**Background**

Vessel basins stand on top of the bench, and an ordinary tap is too low to fill them. Hotels and private bathrooms need a tall single-lever basin mixer that stands beside the bowl, looks slim and can be worked with one hand. It is a premium product, so finish and long life come before lowest cost. We plan 20,000 a year. The maker machines and joins metal tapware; it has no foundry and cannot lap valve faces.

**Goals**

- Outlet at least 185 mm above the bench and 150 mm from the centre of the mounting hole.
- Upright body no thicker than 45 mm; foot no wider than 60 mm.
- One lever sets flow and temperature and stays where it is left. Temperature is spread over at least 90 degrees of swing. Effort at the lever's end is at most 15 N.
- Flow of 4 to 6 L/min at 3 bar.
- Brushed gold on all surfaces in view.

**Constraints**

- One 35 mm hole, in benches up to 45 mm thick.
- A wall may stand 40 mm behind the hole's centre. Total height with the lever in any position is at most 350 mm.
- Stop valves with G1/2 threads lie up to 350 mm below the bench top and up to 75 mm to each side.
- Supply of 1.5 to 5 bar, water up to 70 °C, splashes and cleaning agents outside. The body upstream of the valve must hold 35 bar.
- 200 N down on the spout's tip must not open the joint at the foot. 100 N sideways there must not turn the tap. The lever must take 90 N at its end.
- 70,000 operating cycles, as in EN 817.
- Mass with connections and fixings at most 2.5 kg.
- Fitted by one plumber with hand tools, working from below.

# The design

**What the brief asks of the structure**

The tap is a tall post with a long arm, held only at its foot. I place the outlet's centre 212 mm above the bench and 171 mm from the axis. A 200 N load there puts 200 × 0.171 = 34.2 N m on the foot, and 100 N sideways gives 17 N m of twist. These two loads size the clamping. Water pressure matters less: it acts in small bores, and the difficulty there is packing the passages into a slim body.

**A valve that fits a slim column**

Lapped ceramic discs suit 70,000 cycles and hold their setting by friction. The maker cannot lap them, so I buy a complete cartridge. The common choice is 25 or 35 mm. Its retaining nut needs about 2.35 mm of wall, and the seat and column need another 5 mm outside the thread. That makes the 25 mm cartridge fit a 40 mm column, while a 35 mm one asks for about 50 mm and breaks the 45 mm limit.

The cartridge stands upright in the top of the column. Laid on its side, it would carry the handle out beside the body and spoil the slim outline that the brief asks for.

**Keeping the water out of the column**

A solid 40 mm bar of the column's length weighs 2.5 kg (1,257 mm² × 255.5 mm × 7.9 g/cm³), which uses the whole mass allowance. I use 304 stainless tube, 40 × 2 mm, and keep it dry. Hot and cold water rise in two 8 × 1 mm stainless tails to a turned seat at the top.

Flexible hoses could run straight to the seat, but their joints would lie about 290 mm above the mounting pipe's lower end, beyond a plumber's spanner. The tails bring the joints out below the bench instead, 110 and 160 mm under its top. The 50 mm stagger leaves each joint free for a spanner.

The seat holds the cartridge on a smooth floor. Mixed water leaves at the back of that floor and returns forward through a 4.2 mm cross drilling between the two inlets. At 5 L/min it runs at 6 m/s (83,300 mm³/s over 13.9 mm²), a velocity head of 0.18 bar (1,000 × 6² / 2) out of 3; the flow test must show what the passage really costs. The wall between the drilling and each inlet is 1.06 mm.

**The spout**

The spout is a 20 mm tube with a 4 mm wall, bent 55 degrees at a 40 mm radius. A 1.5 mm wall would bend more cheaply, but its 17 mm bore leaves no metal for the hidden aerator's M16.5 thread. The thick wall leaves 1.75 mm outside the thread and a shoulder for the washer. Under 200 N the stress at the column's face is 44 MPa (200 × 151 / 684 mm³).

The spout's root has a 16 mm spigot, 2.5 mm long, that enters a socket in the seat. The tube is also welded to the column's wall.

**A handle that tips without a wide gap in front**

The handle is a 40 mm drum that continues the column, with an 8 mm pin lever over the spout. There is 28 mm of finger room between lever and spout. The cartridge lifts through 25 degrees, and its post leans 12.5 degrees forward when shut, so the drum's square socket is tilted by the same angle and the drum stands level.

With a flat lower rim, the drum would need a gap of about 9 mm all round to tip back. I keep the gap at 1.2 mm and cut the rear of the rim away at 24 degrees. At full lift the rim clears the column by 0.9 mm and the ceiling clears the trim dome by 0.7 mm. The dome hides the brass cartridge nut, which would otherwise show through the cut-away.

The lever's full section sits 5 mm deep in a close bore, so its M6 stud only retains it. At 90 N the stress at the drum's face is 89 MPa (90 × 49 / 49.5 mm³).

The grub screw's hole is in view at the drum's back. A rubber cover would show grey there, so the cover is stainless steel, coated like the drum. An O-ring round its shank, squeezed by 20% (0.3 / 1.5), grips the hole.

**Clamping from below**

A threaded plug in the column's foot takes a brass M32 × 1.5 mounting pipe. Its 27 mm bore lets both tail couplings through; together they fill a 26.4 mm circle. One large nut would need about 38 N m for 6 kN of pull, in a cramped cupboard. I use a hand-run nut with three M5 screws instead. At 2 N m each they give 3 × 2 / (0.2 × 0.005) = 6 kN.

The screws press up on a 5 mm zinc-plated steel washer, with a rubber one between it and the bench. The flange spreads the load on the bench, with one O-ring against the bench and another round the plug.

**Making 20,000 a year**

- **Column, spout and tails** start as stock tube. The column's ends are bored, because a raw bore is too rough to braze. The spout needs spare straight length for the bender's clamp.
- **Seat, plug, flange, dome, drum, lever and screw cover** are turned from stainless bar or hollow bar, and milled where needed. Threads that end at a shoulder get reliefs. The drum's square is broached, with an undercut where the broach runs out.
- **Couplings** come from hexagon bar, with thread and seal bore cut in one chucking.
- **Nuts and mounting pipe** are brass, which threads easily and does not gall on stainless steel.
- **Washers** are stamped or die-cut.

No torch reaches the seat's lower face, 208 mm up the column. The body is therefore brazed in a vacuum furnace, with filler wire laid in grooves and countersinks. Brushing and a vacuum-deposited, gold-coloured coat follow the brazing, with threads and seal faces masked.

Cartridge, aerator, O-rings, screws and 300 mm braided hoses with G1/2 nuts are bought.

**Order of assembly**

1. Put the tails in the seat and the couplings on the tails, and lower them into the column. Push in the spout, which lines up the seat, and weld it. Add the plug, braze, leak test, brush and coat.
2. Fit cartridge, nut with its O-ring, and dome.
3. Screw the lever into the drum, push the drum on the post and tighten the grub screw. Put the O-ring on the screw's cover and press the cover in.
4. Fit the aerator, the flange with its O-rings, and the mounting pipe with thread locker. Pressure test.
5. On site, add washers and fixing nut, tighten the screws, then fit the hot hose and the cold hose.

**Check against the brief**

- **Outlet:** met; lowest edge 206 mm up, centre 171 mm out.
- **Body and foot:** met; 40 and 52 mm.
- **Swing:** met; 100 degrees, with the drum clear at any lift.
- **Lever effort, holding its setting and 70,000 cycles:** to be tested with the bought cartridge.
- **Flow:** to be tested; the aerator is rated at 5 L/min at 3 bar.
- **Finish:** missed in one small place: the aerator's face is grey. The metal outside is brushed gold; wear, splashes and cleaning to be tested. Before release the buyer must say whether the aerator's face may stay grey.
- **Bench:** met; the pipe passes the 35 mm hole, and a 45 mm bench leaves 5.5 mm of thread below the nut.
- **Wall and height:** met; at full lift the drum reaches 31 mm back and the lever 312 mm up.
- **Stop valves:** met at the farthest, where the hot connection is 250 mm away in a straight line, for a 300 mm hose; how the slack lies with nearer valves is to be tried.
- **Supply and 35 bar:** the tail wall sees 10.5 MPa (3.5 × 3 / 1); joints and hot running are to be tested. The hoses are rated at 10 bar and stay off for the 35 bar test.
- **200 N down:** the foot needs 3.6 kN to stay shut (34.2 N m / 9.4 mm) and has 6 kN; the screw torque that gives it is to be tested.
- **100 N sideways:** to be tested. At a friction of 0.15, foot and nut thread resist about 31 N m against 17.
- **90 N on the lever:** the lever holds, at 89 MPa against a yield of about 205; the cartridge's stops are to be tested.
- **Mass:** met; 2.1 kg.
- **Hand fitting:** to be tried in a cupboard.
- **Cost:** not costed.

I accept some weak spots. Only friction stops the tap turning. The steel washer is estimated at 180 MPa against a yield of 235 and needs a test. The coupling has 1 mm of wall beside its thread, though that part stays dry. The hoses must come off before the fixing nut can. The drum takes many set-ups, and the thick spout tube adds cost.

design.py (build123d, millimetres) builds the pieces and their assembly, and ends with product, the parts list, where each made piece names the folder of its shop programs. Its other words: bodies: what moves as one, the first standing still; joins: how the copies of a body hold; joints: a tree, each at 0 in the pose drawn; holds_by: the pair that keeps a setting, or hand, or load; order: each copy with the way it comes from, and how far; show: about six seconds of the product at work; stands: false if it is held, hung or bolted down; mounted: what a wall, door or bench holds; yearly: how many are made in a year; spec: the ratings, loads, sizes and flows of such a product.

FILE: design.py
"""Tall single-lever basin mixer in brushed-gold stainless steel. The spout points to -x."""
from math import cos, radians, sin, tan

from build123d import *


EDGE = 0.3  # broken edges
PLAY = 0.1  # on the diameter of brazed and slip fits
POINT = 140  # drill point
FINE, COARSE, M5_PITCH = 1, 1.5, 0.8  # thread pitches
FILLER_W, FILLER_DEPTH, FILLER_SINK = 1.5, 1.3, 1  # grooves and countersinks that hold the rings of braze wire
UP = (Align.CENTER, Align.CENTER, Align.MIN)
DOWN = (Align.CENTER, Align.CENTER, Align.MAX)

# Column and flange
BENCH_Z = 460  # the bench top, with the hoses and the fixing set below it
COLUMN_D, COLUMN_TOP = 40, BENCH_Z + 260
COLUMN_WALL, COLUMN_BORE = 2, 37  # both ends are bored for brazing
FLANGE_D, FLANGE_H = 52, 4.5
COLUMN_Z = BENCH_Z + FLANGE_H
COLUMN_L = COLUMN_TOP - COLUMN_Z
BASE_RING = (41, 2.5)  # O-ring against the bench, bore x cord
BED_BORE, BED_D, BED_H = 41.6, 48, 2  # its groove; the land inside it carries the column
FLANGE_RING, FLANGE_LEAD = (34, 1.5), 0.5  # O-ring between plug and flange, and its lead-in

# Spout
SPOUT_D, SPOUT_Z = 20, BENCH_Z + 239.5
SPOUT_RUN, BEND_R, BEND, SPOUT_TIP = 131.5, 40, 55, 12.5  # level run from the column's axis, bend, straight tip
SPOUT_WALL = 4  # thick enough for the aerator's thread and seal, and for the root's spigot
SPOUT_ROOT, SPIGOT_D, SPIGOT_L = 14, 16, 2.5  # a milled spigot starts in the seat's socket, this far from the axis
RECESS_D, RECESS_DEPTH = 14, 1  # for a ring of braze wire in the spigot's end
SOCKET_D, SPOUT_HOLE = SPIGOT_D + PLAY, SPOUT_D + 2 * PLAY
OUTLET = Plane((SPOUT_ROOT - SPOUT_RUN - BEND_R * sin(radians(BEND)) - SPOUT_TIP * cos(radians(BEND)), 0,
                -BEND_R * (1 - cos(radians(BEND))) - SPOUT_TIP * sin(radians(BEND))),
               x_dir=(0, 1, 0), z_dir=(cos(radians(BEND)), 0, sin(radians(BEND))))

# Recessed aerator M16.5 x 1 and its bore in the spout
AERATOR_D, AERATOR_L, AERATOR_CORE, AERATOR_NOTCH = 16.5, 9, 15.1, 2
AERATOR_THREAD, AERATOR_DEPTH = 6.5, 10.3

# 25 mm ceramic cartridge
CARTRIDGE_D, CARTRIDGE_SHOULDER, CARTRIDGE_COLLAR, CARTRIDGE_TOP, CARTRIDGE_H = 25, 21, 20, 28, 42
CARTRIDGE_POST, CARTRIDGE_PORT, PIVOT = 8, 4.5, 23
CARTRIDGE_PX, CARTRIDGE_PY, CARTRIDGE_PIN, CARTRIDGE_LONG = 8, 4.6, 3, 3  # locating pegs
LIFT, SWING = 25, 100
SEALS_HOME = 0.1  # the floor pushes the port seals up into their recesses
CARTRIDGE_Z = COLUMN_TOP - CARTRIDGE_SHOULDER
PIVOT_Z = CARTRIDGE_Z + PIVOT
LEAN = LIFT / 2  # the post leans toward the lever when the tap is shut

# Seat: the pocket and floor of the 25 mm cartridge, and sockets for the two tails
SEAT_D, SEAT_L, POCKET_D = COLUMN_BORE - PLAY, 47, 25.3
SEAT_Z = COLUMN_TOP - SEAT_L
TOP_DEPTH = SEAT_L + 0.5  # the column is bored past the seat, whose socket lines up on the spout
SEAT_GROOVES = (9, 42)  # braze wire below and above the spout
POCKET_DEPTH = CARTRIDGE_SHOULDER  # the nut clamps the cartridge on the floor, which squeezes its seals by 29%
FLOOR = SEAT_L - POCKET_DEPTH
SEAT_THREAD, SEAT_RELIEF, RELIEF = 6.5, 8, 0.4  # depths; a relief is RELIEF wider than its thread
PORT_R = CARTRIDGE_D / 4
INLETS = [(PORT_R * cos(radians(a)), PORT_R * sin(radians(a))) for a in (120, 240)]  # hot, cold; the outlet is at the back
INLET_DEPTH, OUTLET_DEPTH = 9, 6.5
PEGS, PEG_HOLE_D, PEG_HOLE_DEPTH = [(CARTRIDGE_PY, side * CARTRIDGE_PX) for side in (1, -1)], 3.2, 3.5
CROSS_D, CROSS_DROP = 4.2, 3.5  # from the outlet to the spout, under the floor

# Rigid tails bring the M10 x 1 hose ports out below the fixing set, staggered for spanners; the hot one is the shorter
TAIL_D, TAIL_WALL, TAIL_DEPTH, HOT_L, COLD_L = 8, 1, 17, 320, 370
TAIL_BORE, TAIL_SOCKET, TAIL_TOP = TAIL_D - 2 * TAIL_WALL, TAIL_D + PLAY, SEAT_Z + TAIL_DEPTH
TAILS = [(-2, 6), (-2, -6)]  # hot, cold
COUPLING_AF, COUPLING_L, COUPLING_LAP = 12, 26, 6  # both couplings pass through the mounting pipe
HOSE_M, HOSE_TAP, HOSE_DRILL, GLAND_D, GLAND_DEPTH = 10, 7.5, 9, 8, 18
GLAND_LEAD = 0.9  # 30 deg lead-in for the O-rings

# Cartridge nut M30 x 1, measured from the face that bears on the cartridge
NUT_M, NUT_SKIRT, NUT_TOP, NUT_BORE, NUT_LEAD = 30, 6, 6.8, 20.3, 0.6
NUT_AF, HEX_H = 24, 3.5  # the hexagon stands above the thread and inside its root
NUT_GROOVE, NUT_GROOVE_D = 2, 22.4  # groove in the bore for the dome's O-ring

# Trim dome
DOME_D = 33.5
DOME_H, DOME_CROWN, DOME_HOLLOW, DOME_MOUTH, DOME_THREAD = 8, 2.4, 7.2, 20.4, 4.7
DOME_RING = (19.5, 1.5)  # O-ring under the dome, squeezed on the cartridge's collar against splashes

DRUM_GAP, DRUM_TOP = 1.2, BENCH_Z + 292
CUTAWAY = 24
DRUM_Z = COLUMN_TOP + DRUM_GAP
DRUM_H = DRUM_TOP - DRUM_Z
HOLLOW_D, HOLLOW_H = 37, 10.5  # room for the dome
LEVER_D, LEVER_Z, LEVER_REACH = 8, BENCH_Z + 281.5, 69
SHANK_D, SHANK_L = 7.96, 5  # the lever's whole section sits in a close bore, which takes the bending
STUD_M, STUD_PITCH, STUD_L = 6, 0.75, 6  # the stud only keeps it there
STUD_NECK_D, STUD_NECK_L, STUD_LEAD, STUD_CORE, STUD_TAP, STUD_DRILL = 5, 1.3, 0.5, 5.2, 9.2, 10.5  # the hole opens into the socket
LEVER_ROOT = COLUMN_D / 2 - SHANK_L
LEVER_L = LEVER_REACH - LEVER_ROOT
# Socket for the 8 mm square post, measured from the pivot along the post
SQUARE, SQUARE_END, PILOT_D, PILOT_END = CARTRIDGE_POST + PLAY, CARTRIDGE_H - PIVOT, 8.3, 24
UNDERCUT_D, UNDERCUT_W = 12, 1  # the broach runs out here and its chips drop off; the post stops on the far flank
SWEEP_D, SWEEP_END = 33.5, 9.7  # the back of the ceiling is raised, to pass over the dome
POST_FRAME = Pos(0, 0, PIVOT_Z - DRUM_Z) * Rot(0, -LEAN, 0)
# Grub screw and its cover, measured from the post's axis
GRUB_M, GRUB_L, GRUB_UP = 5, 12, 14.5
COVER_HOLE_D, COVER_HOLE_END, COVER_SEAT = 6, 16, 22.3
COVER_D, COVER_H, COVER_SHANK_D, COVER_SHANK_L = 8, 1.2, 5.8, 5.5
COVER_RING, COVER_GROOVE, COVER_GROOVE_D = (3.5, 1.5), 3.5, 3.6  # the O-ring that grips in the hole, and its groove
COVER_LEAD_D, COVER_LEAD = 6.7, 0.6  # 30 deg lead-in for the O-ring, from the notch's floor down
NOTCH_W, NOTCH_L, NOTCH_FLOOR = 5, 5.5, 21.3  # a nail reaches under the cover's head from below
GRUB_FRAME = POST_FRAME * Pos(0, 0, GRUB_UP) * Rot(0, 90, 0)

# Fixing set M32 x 1.5 for a 35 mm hole in a bench of up to 50 mm
BENCH_T = 30
PIPE_M, PIPE_BORE, PIPE_L, PIPE_LEAD = 32, 27, 90, 1
NOSE_D, NOSE_L, SLOT_W, SLOT_DEPTH = PIPE_M - 2 * PIPE_LEAD, 5, 5, 3  # a plain nose, slotted for the key that tightens the pipe
PLUG_Z, PLUG_L, PLUG_THREAD, PLUG_STOP, PLUG_FILLER = BENCH_Z + 0.5, 18, 10, 13, 15.5
PLUG_GROOVE, PLUG_GROOVE_D, GROOVE_W = 2, 34.6, 2  # groove for the flange's O-ring
FOOT_DEPTH = PLUG_Z + PLUG_L - COLUMN_Z
WASHER_D, WASHER_BORE, RUBBER_T, STEEL_T = 55, 32.5, 2, 5
FIXING_D, FIXING_H, FIXING_EDGE = 55, 10, 0.5  # the nut's rim is knurled but drawn plain
SCREW_M, SCREW_L, SCREW_HEAD_D, SCREW_OUT, SCREW_R = 5, 20, 8.5, 4, 22  # tightened to 2 N m
SCREWS = [(SCREW_R * cos(radians(a)), SCREW_R * sin(radians(a))) for a in (0, 120, 240)]
STEEL_Z = BENCH_Z - BENCH_T - RUBBER_T - STEEL_T

# Braided hoses, M10 x 1 male to G1/2 female
HOSE_D, HOSE_BORE, HOSE_L, HOSE_DROP, HOSE_BEND_R, HOSE_BEND = 11, 6, 300, 22, 60, 24
TIP_THREAD, TIP_L, TIP_D, TIP_BORE, TIP_AF, TIP_HEX = 6, 17, 7.9, 4.2, 11, 5
TIP_RING, TIP_GROOVES, TIP_GROOVE_D = (5.2, 1.5), (11.5, 14.7), 5.5
FERRULE_D, FERRULE_L = 12, 14
G_HALF, UNION_AF, UNION_L, UNION_DEPTH, UNION_SEAL = 20.955, 24, 15, 11, 2
HOSE_SPLAY = 2 * HOSE_BEND_R * (1 - cos(radians(HOSE_BEND)))
HOSE_END = Pos(0, HOSE_SPLAY, -HOSE_L)


def point(d):
    """Length of a drill's point."""
    return d / 2 / tan(radians(POINT / 2))


def drilled(d, depth):
    """The room that a drill leaves, from z = 0 down."""
    with BuildPart() as hole:
        with BuildSketch(Plane.XZ):
            Polygon((0, 0), (0, -depth - point(d)), (d / 2, -depth), (d / 2, 0), align=None)
        revolve()
    return hole.part


def rims(builder, d):
    """The circular edges of one diameter, from the lowest up."""
    return builder.edges().filter_by(GeomType.CIRCLE).filter_by(lambda e: abs(2 * e.radius - d) < 0.01).sort_by(Axis.Z)


def groove(d, root, width):
    """The room of a groove between two diameters, centred on z = 0."""
    with BuildPart() as room:
        Cylinder(d / 2, width)
        Hole(root / 2)
    return room.part


def tail_socket(depth):
    """The room for a tail's end and its ring of braze wire, from z = 0 down."""
    with BuildPart() as room:
        add(drilled(TAIL_SOCKET, depth))
        Cone(TAIL_SOCKET / 2, TAIL_SOCKET / 2 + FILLER_SINK, FILLER_SINK, align=DOWN)
    return room.part


def make_column():
    with BuildPart() as column:
        Cylinder(COLUMN_D / 2, COLUMN_L, align=UP)
        chamfer(rims(column, COLUMN_D), EDGE)
        Hole(COLUMN_D / 2 - COLUMN_WALL)
        Cylinder(COLUMN_BORE / 2, FOOT_DEPTH, align=UP, mode=Mode.SUBTRACT)
        with Locations((0, 0, COLUMN_L)):
            Hole(COLUMN_BORE / 2, TOP_DEPTH)
        with BuildSketch(Plane.YZ):
            with Locations((0, SPOUT_Z - COLUMN_Z)):
                Circle(SPOUT_HOLE / 2)
        extrude(amount=-COLUMN_D, mode=Mode.SUBTRACT)
    return column.part


def make_spout():
    with BuildPart() as spout:
        with BuildLine(Plane.XZ):
            run = Line((0, 0), (SPOUT_ROOT - SPOUT_RUN, 0))
            bend = JernArc(run @ 1, run % 1, BEND_R, BEND)
            PolarLine(bend @ 1, SPOUT_TIP, 180 + BEND)
        with BuildSketch(Plane.YZ):
            Circle(SPOUT_D / 2)
            Circle(SPOUT_D / 2 - SPOUT_WALL, mode=Mode.SUBTRACT)
        sweep()
        with BuildSketch(Plane.YZ):
            Circle(SPOUT_D)
            Circle(SPIGOT_D / 2, mode=Mode.SUBTRACT)
        extrude(amount=-SPIGOT_L, mode=Mode.SUBTRACT)
        with Locations(Plane.YZ):
            Hole(RECESS_D / 2, RECESS_DEPTH)
        with Locations(OUTLET):
            Cylinder(AERATOR_D / 2, AERATOR_THREAD, align=UP, mode=Mode.SUBTRACT)
            Cylinder((AERATOR_D - FINE) / 2, AERATOR_DEPTH, align=UP, mode=Mode.SUBTRACT)
    return spout.part


def make_seat():
    with BuildPart() as seat:
        Cylinder(SEAT_D / 2, SEAT_L, align=UP)
        chamfer(rims(seat, SEAT_D)[0], EDGE)
        with Locations((0, 0, SEAT_L)):
            Hole(NUT_M / 2, SEAT_THREAD)
            Hole(POCKET_D / 2, POCKET_DEPTH)
        with Locations((0, 0, SEAT_L - SEAT_RELIEF)):
            Cylinder((NUT_M + RELIEF) / 2, SEAT_RELIEF - SEAT_THREAD, align=UP, mode=Mode.SUBTRACT)
        for places, d, depth in ((INLETS, CARTRIDGE_PORT, INLET_DEPTH), ([(PORT_R, 0)], CARTRIDGE_PORT, OUTLET_DEPTH), (PEGS, PEG_HOLE_D, PEG_HOLE_DEPTH)):
            hole = drilled(d, depth)
            with Locations(*[(x, y, FLOOR) for x, y in places]):
                add(hole, mode=Mode.SUBTRACT)
        socket, filler = tail_socket(TAIL_DEPTH), groove(COLUMN_D, SEAT_D - 2 * FILLER_DEPTH, FILLER_W)
        with Locations(*TAILS):
            add(socket, rotation=(180, 0, 0), mode=Mode.SUBTRACT)
        with Locations(*[(0, 0, z) for z in SEAT_GROOVES]):
            add(filler, mode=Mode.SUBTRACT)
        for d, start in ((SOCKET_D, SPOUT_ROOT), (SPOUT_HOLE, SPOUT_ROOT + SPIGOT_L)):
            with BuildSketch(Plane.YZ.offset(-start)):
                with Locations((0, SPOUT_Z - SEAT_Z)):
                    Circle(d / 2)
            extrude(amount=-SEAT_D, mode=Mode.SUBTRACT)
        with BuildSketch(Plane.YZ.offset(PORT_R)):
            with Locations((0, FLOOR - CROSS_DROP)):
                Circle(CROSS_D / 2)
        extrude(amount=-SEAT_D, mode=Mode.SUBTRACT)
    return seat.part


def make_tail(length):
    with BuildPart() as tail:
        Cylinder(TAIL_D / 2, length, align=DOWN)
        chamfer(rims(tail, TAIL_D), EDGE)
        Hole(TAIL_BORE / 2)
    return tail.part


def make_coupling():
    with BuildPart() as coupling:
        with BuildSketch():
            RegularPolygon(COUPLING_AF / 2, 6, major_radius=False)
        extrude(amount=COUPLING_L)
        Hole(TAIL_BORE / 2)
        for d, depth in ((HOSE_M, HOSE_TAP), (HOSE_M - FINE, HOSE_DRILL), (GLAND_D, GLAND_DEPTH)):
            Cylinder(d / 2, depth, align=UP, mode=Mode.SUBTRACT)
        with Locations((0, 0, HOSE_DRILL)):
            Cone((HOSE_M - FINE) / 2, GLAND_D / 2, GLAND_LEAD, align=UP, mode=Mode.SUBTRACT)
        add(Pos(0, 0, COUPLING_L) * tail_socket(COUPLING_LAP), mode=Mode.SUBTRACT)
    return coupling.part


def make_plug():
    with BuildPart() as plug:
        Cylinder(SEAT_D / 2, PLUG_L, align=UP)
        chamfer(rims(plug, SEAT_D)[0], EDGE)
        Hole(PIPE_BORE / 2)
        Cylinder(PIPE_M / 2, PLUG_THREAD, align=UP, mode=Mode.SUBTRACT)
        with Locations((0, 0, PLUG_THREAD)):
            Cylinder((PIPE_M + RELIEF) / 2, PLUG_STOP - PLUG_THREAD, align=UP, mode=Mode.SUBTRACT)
        add(Pos(0, 0, PLUG_GROOVE) * groove(COLUMN_D, PLUG_GROOVE_D, GROOVE_W), mode=Mode.SUBTRACT)
        add(Pos(0, 0, PLUG_FILLER) * groove(COLUMN_D, SEAT_D - 2 * FILLER_DEPTH, FILLER_W), mode=Mode.SUBTRACT)
    return plug.part


def make_flange():
    with BuildPart() as flange:
        Cylinder(FLANGE_D / 2, FLANGE_H, align=UP)
        chamfer(rims(flange, FLANGE_D), EDGE)
        Hole(COLUMN_BORE / 2)
        with Locations((0, 0, FLANGE_H)):
            Cone(COLUMN_BORE / 2, COLUMN_BORE / 2 + EDGE, FLANGE_LEAD, align=DOWN, mode=Mode.SUBTRACT)
        with BuildSketch():
            Circle(BED_D / 2)
            Circle(BED_BORE / 2, mode=Mode.SUBTRACT)
        extrude(amount=BED_H, mode=Mode.SUBTRACT)
    return flange.part


def make_cartridge_nut():
    with BuildPart() as nut:
        with BuildSketch(Plane.XY.offset(-NUT_SKIRT)):
            Circle(NUT_M / 2)
        extrude(amount=NUT_SKIRT + NUT_TOP - HEX_H)
        chamfer(rims(nut, NUT_M), NUT_LEAD)
        with BuildSketch(Plane.XY.offset(NUT_TOP)):
            RegularPolygon(NUT_AF / 2, 6, major_radius=False)
        extrude(amount=-HEX_H)
        Hole(NUT_BORE / 2)
        Cylinder(POCKET_D / 2, NUT_SKIRT, align=DOWN, mode=Mode.SUBTRACT)
        with Locations((0, 0, NUT_GROOVE)):
            Cylinder(NUT_GROOVE_D / 2, GROOVE_W, mode=Mode.SUBTRACT)
    return nut.part


def make_dome():
    with BuildPart() as dome:
        Cylinder(DOME_D / 2, DOME_H, align=UP)
        fillet(rims(dome, DOME_D)[-1], DOME_CROWN)
        Hole(DOME_MOUTH / 2)
        Cylinder((NUT_M - FINE) / 2, DOME_HOLLOW, align=UP, mode=Mode.SUBTRACT)
        Cylinder(NUT_M / 2, DOME_THREAD, align=UP, mode=Mode.SUBTRACT)
    return dome.part


def make_drum():
    with BuildPart() as drum:
        Cylinder(COLUMN_D / 2, DRUM_H, align=UP)
        chamfer(rims(drum, COLUMN_D), EDGE)
        Cylinder(HOLLOW_D / 2, HOLLOW_H, align=UP, mode=Mode.SUBTRACT)
        with BuildSketch(Plane.XZ):  # the cut-away that lets the drum tip back
            Polygon((0, 0), (COLUMN_D, 0), (COLUMN_D, COLUMN_D * tan(radians(CUTAWAY))), align=None)
        extrude(amount=COLUMN_D, both=True, mode=Mode.SUBTRACT)
        with Locations(POST_FRAME):
            Cylinder(SWEEP_D / 2, SWEEP_END, align=UP, mode=Mode.SUBTRACT)
            Box(SQUARE, SQUARE, SQUARE_END, align=UP, mode=Mode.SUBTRACT)
            Cylinder(PILOT_D / 2, PILOT_END, align=UP, mode=Mode.SUBTRACT)
            with Locations((0, 0, SQUARE_END)):
                Cylinder(UNDERCUT_D / 2, UNDERCUT_W, align=DOWN, mode=Mode.SUBTRACT)
        for d, start in ((GRUB_M, 0), (COVER_HOLE_D, COVER_HOLE_END), (COVER_LEAD_D, NOTCH_FLOOR), (COVER_D + PLAY, COVER_SEAT)):
            with Locations(GRUB_FRAME * Pos(0, 0, start)):
                Cylinder(d / 2, COLUMN_D, align=UP, mode=Mode.SUBTRACT)
        with Locations(GRUB_FRAME * Pos(0, 0, NOTCH_FLOOR)):
            Cone(COVER_HOLE_D / 2, COVER_LEAD_D / 2, COVER_LEAD, align=DOWN, mode=Mode.SUBTRACT)
        with BuildSketch(Plane(GRUB_FRAME).offset(NOTCH_FLOOR)):
            SlotCenterPoint((NOTCH_L / 2, 0), (NOTCH_L, 0), NOTCH_W)
        extrude(amount=COLUMN_D, mode=Mode.SUBTRACT)
        with Locations(Location((-LEVER_ROOT, 0, LEVER_Z - DRUM_Z), (0, -90, 0))):
            Cylinder(LEVER_D / 2, LEVER_D, align=UP, mode=Mode.SUBTRACT)
            Hole(STUD_M / 2, STUD_TAP)
            Hole(STUD_CORE / 2, STUD_DRILL)
    return drum.part


def make_lever():
    with BuildPart() as lever:
        Cylinder(SHANK_D / 2, SHANK_L, align=UP)
        with Locations((0, 0, SHANK_L)):
            Cylinder(LEVER_D / 2, LEVER_L - SHANK_L, align=UP)
        chamfer(rims(lever, LEVER_D)[-1], EDGE)
        Cylinder(STUD_NECK_D / 2, STUD_NECK_L, align=DOWN)
        with Locations((0, 0, -STUD_NECK_L)):
            Cylinder(STUD_M / 2, STUD_L - STUD_NECK_L, align=DOWN)
        chamfer(rims(lever, STUD_M)[0], STUD_LEAD)
    return lever.part


def make_screw_cover():
    with BuildPart() as cover:
        Cylinder(COVER_D / 2, COVER_H, align=UP)
        fillet(rims(cover, COVER_D)[-1], COVER_H / 2)
        Cylinder(COVER_SHANK_D / 2, COVER_SHANK_L, align=DOWN)
        chamfer(rims(cover, COVER_SHANK_D)[0], EDGE)
        add(Pos(0, 0, -COVER_GROOVE) * groove(COVER_D, COVER_GROOVE_D, GROOVE_W), mode=Mode.SUBTRACT)
    return cover.part


def make_pipe():
    with BuildPart() as pipe:
        Cylinder(PIPE_M / 2, PIPE_L - NOSE_L, align=DOWN)
        chamfer(rims(pipe, PIPE_M), PIPE_LEAD)
        Cylinder(NOSE_D / 2, PIPE_L, align=DOWN)
        Hole(PIPE_BORE / 2)
        chamfer(rims(pipe, PIPE_BORE), EDGE)
        with Locations((0, 0, -PIPE_L)):
            Box(PIPE_M, SLOT_W, SLOT_DEPTH, align=UP, mode=Mode.SUBTRACT)
    return pipe.part


def make_washer(thickness):
    with BuildPart() as washer:
        Cylinder(WASHER_D / 2, thickness, align=UP)
        Hole(WASHER_BORE / 2)
    return washer.part


def make_fixing_nut():
    with BuildPart() as nut:
        Cylinder(FIXING_D / 2, FIXING_H, align=UP)
        chamfer(rims(nut, FIXING_D), FIXING_EDGE)
        Hole(PIPE_M / 2)
        with Locations(*SCREWS):
            Hole(SCREW_M / 2)
    return nut.part

# Bought parts

def make_cartridge_body():
    with BuildPart() as body:
        Cylinder(CARTRIDGE_D / 2, CARTRIDGE_SHOULDER, align=UP)
        with BuildSketch(Plane.XY.offset(0.3 * CARTRIDGE_SHOULDER)):  # the band where the base is clipped to the housing
            Circle(CARTRIDGE_D / 2)
            Circle(CARTRIDGE_D / 2 - 0.8, mode=Mode.SUBTRACT)
        extrude(amount=1.2, mode=Mode.SUBTRACT)
        Cylinder(CARTRIDGE_COLLAR / 2, CARTRIDGE_TOP, align=UP)
        chamfer(body.edges().group_by(Axis.Z)[-1], 0.6)
        with Locations((0, 0, CARTRIDGE_TOP)):  # the carrier's seat
            Cylinder(CARTRIDGE_COLLAR / 2 - 1.8, 18, mode=Mode.SUBTRACT)
        with PolarLocations(0.25 * CARTRIDGE_D, 3, start_angle=90):
            Cylinder(CARTRIDGE_PORT / 2, 8, mode=Mode.SUBTRACT)
            Cylinder(CARTRIDGE_PORT / 2 + 1.5, 4, mode=Mode.SUBTRACT)
        with Locations((-CARTRIDGE_PX, CARTRIDGE_PY, 0), (CARTRIDGE_PX, CARTRIDGE_PY, 0)):
            Cylinder(CARTRIDGE_PIN / 2, CARTRIDGE_LONG, align=DOWN)
    return body.part

def make_cartridge_seals():
    with BuildPart() as seals:
        with BuildSketch(Plane.XY.offset(-0.8)):  # they stand out of the underside, to be pressed on the tap's floor
            with PolarLocations(0.25 * CARTRIDGE_D, 3, start_angle=90):
                Circle(CARTRIDGE_PORT / 2 + 1.42)
                Circle(CARTRIDGE_PORT / 2, mode=Mode.SUBTRACT)
        extrude(amount=2.75)
    return seals.part


def make_cartridge_carrier():
    with BuildPart() as carrier:
        with Locations((0, 0, CARTRIDGE_TOP - 0.3)):
            Cylinder(CARTRIDGE_COLLAR / 2 - 1.9, 8.6, align=DOWN)
            Box(CARTRIDGE_POST + 0.2, 1.25 * CARTRIDGE_POST + 1, 20, mode=Mode.SUBTRACT)  # the slot in which the post tilts
        with Locations(Location((0, 0, CARTRIDGE_TOP - 5), (0, 90, 0))):
            Cylinder(1.55, CARTRIDGE_COLLAR - 6, mode=Mode.SUBTRACT)
    return carrier.part


def make_cartridge_post():
    with BuildPart() as post:
        with Locations((0, 0, CARTRIDGE_TOP - 7.5)):
            Box(CARTRIDGE_POST, CARTRIDGE_POST, CARTRIDGE_H - CARTRIDGE_TOP + 7.5, align=UP)
        chamfer(post.edges().group_by(Axis.Z)[-1], 0.7)
        with Locations(Location((0, 0, CARTRIDGE_TOP - 5), (0, 90, 0))):
            Cylinder(1.5, CARTRIDGE_COLLAR - 6.4)  # the pin on which it tilts
    return post.part


def make_aerator_body():
    with BuildPart() as body:
        Cylinder(AERATOR_D / 2, 5, align=UP)
        chamfer(body.edges().group_by(Axis.Z)[0] + body.edges().group_by(Axis.Z)[-1], 0.4)
        Cylinder(AERATOR_CORE / 2, AERATOR_L, align=UP)
        with BuildSketch():  # the honeycomb that straightens the stream
            with Locations(*[p for p in HexLocations(1.15, 15, 15).local_locations if p.position.length < AERATOR_D / 2 - 3.6]):
                RegularPolygon(0.85, 6, major_radius=False)
        extrude(amount=3, mode=Mode.SUBTRACT)
        with PolarLocations(AERATOR_D / 2 - 0.8, 8):  # the notches that the key takes
            Box(2.4, AERATOR_NOTCH, 3, mode=Mode.SUBTRACT)
        with BuildSketch(Plane.XY.offset(AERATOR_L)):  # the inlet: a dished sieve
            Circle(AERATOR_CORE / 2 - 2)
        extrude(amount=-1, mode=Mode.SUBTRACT)
        with BuildSketch(Plane.XY.offset(AERATOR_L - 1)):
            with PolarLocations(AERATOR_CORE / 4, 12):
                Circle(0.6)
        extrude(amount=-1.5, mode=Mode.SUBTRACT)
    return body.part


def make_aerator_seal():
    with BuildPart() as seal:
        with Locations((0, 0, AERATOR_L)):
            Cylinder(AERATOR_CORE / 2, 1.6, align=UP)
        Cylinder(AERATOR_CORE / 2 - 1.8, 50, mode=Mode.SUBTRACT)
        fillet(seal.edges(), 0.5)
    return seal.part


def make_hose():
    with BuildPart() as hose:
        with BuildLine(Plane.YZ):
            drop = Line((0, -TIP_HEX), (0, -HOSE_DROP))
            out = JernArc(drop @ 1, drop % 1, HOSE_BEND_R, HOSE_BEND)
            back = JernArc(out @ 1, out % 1, HOSE_BEND_R, -HOSE_BEND)
            Line(back @ 1, (HOSE_SPLAY, UNION_L - HOSE_L))
        with BuildSketch(Plane.XY.offset(-TIP_HEX)):
            Circle(HOSE_D / 2)
            Circle(HOSE_BORE / 2, mode=Mode.SUBTRACT)
        sweep()
    return hose.part


def make_hose_ends():
    with BuildPart() as ends:
        Cylinder(FERRULE_D / 2, TIP_HEX + FERRULE_L, align=DOWN)
        Hole(HOSE_D / 2)
        with BuildSketch():
            RegularPolygon(TIP_AF / 2, 6, major_radius=False)
        extrude(amount=-TIP_HEX)
        Cylinder(HOSE_M / 2, TIP_THREAD, align=UP)
        Cylinder(TIP_D / 2, TIP_L, align=UP)
        with BuildSketch(*[Plane.XY.offset(z) for z in TIP_GROOVES]):
            Circle(TIP_D)
            Circle(TIP_GROOVE_D / 2, mode=Mode.SUBTRACT)
        extrude(amount=GROOVE_W / 2, both=True, mode=Mode.SUBTRACT)
        Hole(TIP_BORE / 2)
        with BuildSketch(HOSE_END):  # the supply nut with its ferrule
            RegularPolygon(UNION_AF / 2, 6, major_radius=False)
        extrude(amount=UNION_L)
        with Locations(HOSE_END * Pos(0, 0, UNION_L)):
            Cylinder(FERRULE_D / 2, FERRULE_L, align=UP)
            Cylinder(HOSE_D / 2, FERRULE_L, align=UP, mode=Mode.SUBTRACT)
            Hole(HOSE_BORE / 2, UNION_L)
        with Locations(HOSE_END):
            Cylinder(G_HALF / 2, UNION_DEPTH, align=UP, mode=Mode.SUBTRACT)
    return ends.part


def make_hose_seal():
    with BuildPart() as seal:
        Cylinder(G_HALF / 2, UNION_SEAL, align=DOWN)
        Hole(HOSE_BORE / 2)
    return seal.part


def make_o_ring(bore, cord):
    with BuildPart() as ring:
        Torus((bore + cord) / 2, cord / 2)
    return ring.part


def make_grub_screw():
    with BuildPart() as screw:
        Cylinder(GRUB_M / 2, GRUB_L, align=DOWN)
        chamfer(rims(screw, GRUB_M)[0], 0.6)
        with BuildSketch():
            RegularPolygon(1.25, 6, major_radius=False)
        extrude(amount=-3, mode=Mode.SUBTRACT)
    return screw.part


def make_clamp_screw():
    with BuildPart() as screw:
        Cylinder(SCREW_M / 2, SCREW_L, align=DOWN)
        chamfer(rims(screw, SCREW_M)[0], 0.6)
        Cylinder(SCREW_HEAD_D / 2, SCREW_M, align=UP)
        with BuildSketch(Plane.XY.offset(SCREW_M)):
            RegularPolygon(2, 6, major_radius=False)
        extrude(amount=-3, mode=Mode.SUBTRACT)
    return screw.part


SPOUT_AT = Pos(-SPOUT_ROOT, 0, SPOUT_Z)
AERATOR_AT = SPOUT_AT * OUTLET.location
CARTRIDGE_AT = Location((0, 0, CARTRIDGE_Z), (0, 0, -90))
DRUM_AT = Pos(0, 0, DRUM_Z)
HOSES_AT = [Location((x, y, TAIL_TOP - length + COUPLING_LAP - COUPLING_L), (0, 0, 0 if y > 0 else 180))
            for (x, y), length in zip(TAILS, (HOT_L, COLD_L))]

if __name__ == "__main__":
    hose, hose_ends, hose_seal = make_hose(), make_hose_ends(), make_hose_seal()
    coupling, tip_ring, clamp_screw = make_coupling(), make_o_ring(*TIP_RING), make_clamp_screw()
    assembly = Compound(children=[
        Pos(0, 0, COLUMN_Z) * make_column(),  # Column-1
        SPOUT_AT * make_spout(),  # Spout-1
        Pos(0, 0, SEAT_Z) * make_seat(),  # Seat-1
        Pos(*TAILS[0], TAIL_TOP) * make_tail(HOT_L),  # Hot tail-1
        Pos(*TAILS[1], TAIL_TOP) * make_tail(COLD_L),  # Cold tail-1
        *[at * coupling for at in HOSES_AT],  # Tail coupling
        Pos(0, 0, PLUG_Z) * make_plug(),  # Bottom plug-1
        Pos(0, 0, PLUG_Z + PLUG_GROOVE) * make_o_ring(*FLANGE_RING),  # Flange O-ring-1
        Pos(0, 0, BENCH_Z) * make_flange(),  # Flange-1
        Pos(0, 0, BENCH_Z + BED_H - BASE_RING[1] / 2) * make_o_ring(*BASE_RING),  # Base O-ring-1
        CARTRIDGE_AT * make_cartridge_body(),  # Cartridge body-1
        CARTRIDGE_AT * Pos(0, 0, SEALS_HOME) * make_cartridge_seals(),  # Cartridge seals-1
        CARTRIDGE_AT * make_cartridge_carrier(),  # Cartridge carrier-1
        DRUM_AT * POST_FRAME * Location((0, 0, -PIVOT), (0, 0, -90)) * make_cartridge_post(),  # Cartridge post-1
        Pos(0, 0, COLUMN_TOP) * make_cartridge_nut(),  # Cartridge nut-1
        Pos(0, 0, COLUMN_TOP + NUT_GROOVE) * make_o_ring(*DOME_RING),  # Dome O-ring-1
        Pos(0, 0, COLUMN_TOP) * make_dome(),  # Trim dome-1
        DRUM_AT * make_drum(),  # Handle drum-1
        Location((-LEVER_ROOT, 0, LEVER_Z), (0, -90, 0)) * make_lever(),  # Lever-1
        DRUM_AT * GRUB_FRAME * Pos(0, 0, CARTRIDGE_POST / 2 + GRUB_L) * make_grub_screw(),  # Grub screw-1
        DRUM_AT * GRUB_FRAME * Pos(0, 0, COVER_SEAT) * make_screw_cover(),  # Screw cover-1
        DRUM_AT * GRUB_FRAME * Pos(0, 0, COVER_SEAT - COVER_GROOVE) * make_o_ring(*COVER_RING),  # Cover O-ring-1
        AERATOR_AT * make_aerator_body(),  # Aerator-1
        AERATOR_AT * make_aerator_seal(),  # Aerator seal-1
        Pos(0, 0, PLUG_Z + PLUG_STOP) * make_pipe(),  # Mounting pipe-1
        Pos(0, 0, STEEL_Z + STEEL_T) * make_washer(RUBBER_T),  # Rubber washer-1
        Pos(0, 0, STEEL_Z) * make_washer(STEEL_T),  # Steel washer-1
        Pos(0, 0, STEEL_Z - SCREW_OUT - FIXING_H) * make_fixing_nut(),  # Fixing nut-1
        *[Location((x, y, STEEL_Z - SCREW_L), (180, 0, 0)) * clamp_screw for x, y in SCREWS],  # Clamp screw
        *[at * hose for at in HOSES_AT],  # Hose
        *[at * hose_ends for at in HOSES_AT],  # Hose ends
        *[at * HOSE_END * Pos(0, 0, UNION_DEPTH) * hose_seal for at in HOSES_AT],  # Hose seal
        *[at * Pos(0, 0, z) * tip_ring for at in HOSES_AT for z in TIP_GROOVES],  # Hose O-ring
    ])


def thread(male, d, pitch, z0, z1, at=Pos()):
    return {"male": male, "d": d, "pitch": pitch, "from": list((at * Pos(0, 0, z0)).position), "to": list((at * Pos(0, 0, z1)).position)}


def made(folder, material, finish, *threads):
    return {"folder": folder, "material": material, "finish": finish, "threads": list(threads)}


def o_ring(size):
    return {"bought": "ORING {}x{}".format(*size), "material": "rubber EPDM", "finish": "black rubber"}


def put(way, travel, *copies):
    return {"put": list(copies), "from": list(way), "travel": travel}


STAINLESS, STEEL, BRASS, EPDM = "stainless steel 304", "mild steel S235", "brass C360", "rubber EPDM"
GOLD = "#e6d9a2 brushed gold"
CARTRIDGE = "mixer ceramic cartridge 25 mm, post 8 square"
AERATOR = "hidden tap aerator M16.5x1, 5 L/min at 3 bar, with seal"
HOSE = "braided tap hose DN6, M10x1 male to G1/2 female, 300 mm, 10 bar, with seal"
ABOVE, BELOW, FRONT = (0, 0, 1), (0, 0, -1), (-1, 0, 0)
OVER_TAILS = 190  # from the column's foot to below the couplings
ALONG_POST, ALONG_GRUB = Plane(POST_FRAME).z_dir, Plane(GRUB_FRAME).z_dir

product = {
    "name": "Tall single-lever basin mixer",
    "yearly": 20000,
    "pieces": {
        "Column": made("column", STAINLESS, GOLD),
        "Spout": made("spout", STAINLESS, GOLD, thread(False, AERATOR_D, FINE, 0, AERATOR_THREAD, OUTLET.location)),
        "Seat": made("seat", STAINLESS, GOLD, thread(False, NUT_M, FINE, SEAT_L, SEAT_L - SEAT_THREAD)),
        "Hot tail": made("hot_tail", STAINLESS, "stainless steel"),
        "Cold tail": made("cold_tail", STAINLESS, "stainless steel"),
        "Tail coupling": made("coupling", STAINLESS, "stainless steel", thread(False, HOSE_M, FINE, 0, HOSE_TAP)),
        "Bottom plug": made("plug", STAINLESS, "stainless steel", thread(False, PIPE_M, COARSE, 0, PLUG_THREAD)),
        "Flange": made("flange", STAINLESS, GOLD),
        "Cartridge nut": made("cartridge_nut", BRASS, "brass", thread(True, NUT_M, FINE, -NUT_SKIRT, NUT_TOP - HEX_H)),
        "Trim dome": made("dome", STAINLESS, GOLD, thread(False, NUT_M, FINE, 0, DOME_THREAD)),
        "Handle drum": made("drum", STAINLESS, GOLD,
                            thread(False, STUD_M, STUD_PITCH, LEVER_ROOT, LEVER_ROOT - STUD_TAP, Location((0, 0, LEVER_Z - DRUM_Z), (0, -90, 0)))),
        "Lever": made("lever", STAINLESS, GOLD, thread(True, STUD_M, STUD_PITCH, -STUD_NECK_L, -STUD_L)),
        "Screw cover": made("screw_cover", STAINLESS, GOLD),
        "Mounting pipe": made("pipe", BRASS, "brass", thread(True, PIPE_M, COARSE, 0, NOSE_L - PIPE_L)),
        "Rubber washer": made("rubber_washer", EPDM, "black rubber"),
        "Steel washer": made("steel_washer", STEEL, "zinc steel"),
        "Fixing nut": made("fixing_nut", BRASS, "brass", thread(False, PIPE_M, COARSE, 0, FIXING_H)),
        # The cartridge's two ceramic discs and its stop lugs are inside it and aren't drawn
        "Cartridge body": {"bought": CARTRIDGE, "material": "pom", "finish": "white plastic", "grams": 15.4},
        "Cartridge seals": {"bought": CARTRIDGE, "material": EPDM, "finish": "black rubber", "grams": 0.5},
        "Cartridge carrier": {"bought": CARTRIDGE, "material": "pom", "finish": "grey plastic", "grams": 2},
        "Cartridge post": {"bought": CARTRIDGE, "material": "brass", "finish": "brass", "grams": 8.7},
        "Aerator": {"bought": AERATOR, "material": "pom", "finish": "grey plastic", "grams": 1.6, "threads": [thread(True, AERATOR_D, FINE, 0.5, 5)]},
        "Aerator seal": {"bought": AERATOR, "material": EPDM, "finish": "black rubber", "grams": 0.3},
        # A hose is a rubber liner in a stainless braid; its tip, ferrules and swivel nut are drawn as one piece
        "Hose": {"bought": HOSE, "material": EPDM, "finish": "stainless steel", "grams": 80},
        "Hose ends": {"bought": HOSE, "material": "brass", "finish": "nickel", "grams": 42,
                      "threads": [thread(True, HOSE_M, FINE, 0, TIP_THREAD), thread(False, G_HALF, 1.814, 0, UNION_DEPTH - UNION_SEAL, HOSE_END)]},
        "Hose seal": {"bought": HOSE, "material": EPDM, "finish": "black rubber", "grams": 0.7},
        "Hose O-ring": o_ring(TIP_RING),  # they come fitted on the hose
        "Flange O-ring": o_ring(FLANGE_RING),
        "Base O-ring": o_ring(BASE_RING),
        "Dome O-ring": o_ring(DOME_RING),
        "Cover O-ring": o_ring(COVER_RING),
        "Grub screw": {"bought": f"ISO4026 M{GRUB_M}x{GRUB_L}", "material": STAINLESS, "finish": "stainless steel"},
        "Clamp screw": {"bought": f"ISO4762 M{SCREW_M}x{SCREW_L}", "material": STAINLESS, "finish": "stainless steel"},
    },
    "bodies": {
        "frame": ["Column-1"],
        "carrier": ["Cartridge carrier-1"],
        "handle": ["Cartridge post-1", "Handle drum-1", "Lever-1", "Grub screw-1", "Screw cover-1", "Cover O-ring-1"],
    },
    "joins": [
        ["Spout-1", "Column-1", "weld"],  # laser-welded first, in a fixture that sets the bend plumb
        # The body then stands on its head in a vacuum furnace, with a ring of braze wire in each joint
        ["Seat-1", "Column-1", "braze"], ["Bottom plug-1", "Column-1", "braze"], ["Spout-1", "Seat-1", "braze"],
        ["Hot tail-1", "Seat-1", "braze"], ["Tail coupling-1", "Hot tail-1", "braze"],
        ["Cold tail-1", "Seat-1", "braze"], ["Tail coupling-2", "Cold tail-1", "braze"],
        ["Lever-1", "Handle drum-1", "glue"], ["Mounting pipe-1", "Bottom plug-1", "glue"],  # screwed in with thread locker
        ["Cover O-ring-1", "Screw cover-1", "press"], ["Cover O-ring-1", "Handle drum-1", "press"],
        *[[f"Hose ends-{k}", f"Hose-{k}", "crimp"] for k in (1, 2)],
        *[[f"Hose seal-{k}", f"Hose ends-{k}", "press"] for k in (1, 2)],  # caught behind the nut's thread
    ],
    "joints": [  # the cartridge's own lugs end both moves, and its discs' friction keeps the setting
        {"name": "swing", "type": "hinge", "on": "frame", "moves": "carrier", "at": [0, 0, CARTRIDGE_Z], "axis": [0, 0, 1],
         "range": [-SWING / 2, SWING / 2], "holds_by": ["Cartridge carrier-1", "Cartridge body-1"]},
        {"name": "lift", "type": "hinge", "on": "carrier", "moves": "handle", "at": [0, 0, PIVOT_Z], "axis": [0, 1, 0],
         "range": [0, LIFT], "holds_by": ["Cartridge post-1", "Cartridge carrier-1"]},
    ],
    "order": [
        {"put": ["Column-1"]},
        {"group": "waterway", "steps": [{"put": ["Seat-1"]}, put(BELOW, 30, "Hot tail-1", "Cold tail-1"),
                                        put(BELOW, 80, "Tail coupling-1", "Tail coupling-2")]},
        put(ABOVE, COLUMN_L + OVER_TAILS, "@waterway"),
        put(FRONT, 30, "Spout-1"),
        put(BELOW, OVER_TAILS, "Bottom plug-1"),
        put(ABOVE, 40, "Cartridge body-1", "Cartridge seals-1", "Cartridge carrier-1", "Cartridge post-1"),
        {"group": "nut", "steps": [{"put": ["Cartridge nut-1"]}, put(BELOW, 15, "Dome O-ring-1")]},
        put(ABOVE, 40, "@nut"),
        put(ABOVE, 40, "Trim dome-1"),
        {"group": "handle", "steps": [{"put": ["Handle drum-1"]}, put(FRONT, 20, "Lever-1")]},
        put(ALONG_POST, 40, "@handle"),
        put(ALONG_GRUB, 30, "Grub screw-1"),
        {"group": "cover", "steps": [{"put": ["Screw cover-1"]}, put(-ALONG_GRUB, 10, "Cover O-ring-1")]},
        put(ALONG_GRUB, 15, "@cover"),
        put(-OUTLET.z_dir, 25, "Aerator-1", "Aerator seal-1"),
        put(BELOW, OVER_TAILS, "Flange O-ring-1"),
        put(BELOW, OVER_TAILS, "Flange-1"),
        put(BELOW, OVER_TAILS, "Base O-ring-1"),
        put(BELOW, OVER_TAILS, "Mounting pipe-1"),
        put(BELOW, OVER_TAILS, "Rubber washer-1"),  # from here on site, with the pipe through the bench, which isn't drawn
        put(BELOW, OVER_TAILS, "Steel washer-1"),
        put(BELOW, OVER_TAILS, "Fixing nut-1"),
        put(BELOW, 40, "Clamp screw-1", "Clamp screw-2", "Clamp screw-3"),
        {"group": "hot hose", "steps": [{"put": ["Hose-1", "Hose ends-1", "Hose seal-1"]}, put(ABOVE, 15, "Hose O-ring-1"), put(ABOVE, 15, "Hose O-ring-2")]},
        put(BELOW, 80, "@hot hose"),
        {"group": "cold hose", "steps": [{"put": ["Hose-2", "Hose ends-2", "Hose seal-2"]}, put(ABOVE, 15, "Hose O-ring-3"), put(ABOVE, 15, "Hose O-ring-4")]},
        put(BELOW, 30, "@cold hose"),
    ],
    "show": [
        {"move": {"lift": LIFT}, "seconds": 1.2},
        {"move": {"swing": -SWING / 2}, "seconds": 1.2},
        {"move": {"swing": SWING / 2}, "seconds": 1.8},
        {"move": {"swing": 0}, "seconds": 1},
        {"move": {"lift": 0}, "seconds": 1},
    ],
    "stands": False,  # the bench is clamped between the flange and the rubber washer
    "mounted": ["Flange-1", "Base O-ring-1", "Rubber washer-1"],
    "spec": {
        "mates": [["Hose ends-1", "G1/2"], ["Hose ends-2", "G1/2"]],
        "grams": 2100,
        "loads": [{"joint": "lift", "newtons": 90}, {"joint": "swing", "newton_metres": 6},
                  {"on": "Spout-1", "newtons": 200, "way": BELOW, "at": list(AERATOR_AT.position)},
                  *[{"in": copy, "bar": 35} for copy in ("Seat-1", "Hot tail-1", "Cold tail-1", "Tail coupling-1", "Tail coupling-2")],
                  {"in": "Spout-1", "bar": 10}],
        # The water leaves through the aerator, whose passages aren't drawn: each flow ends just before it
        "flows": [{"of": "water", "bar": 5, "in": list((at * HOSE_END * Pos(0, 0, UNION_L)).position),
                   "out": list((AERATOR_AT * Pos(0, 0, SPOUT_TIP)).position), "open": {"lift": LIFT}, "shut": {"lift": 0}, "bore": 4} for at in HOSES_AT],
    },
}
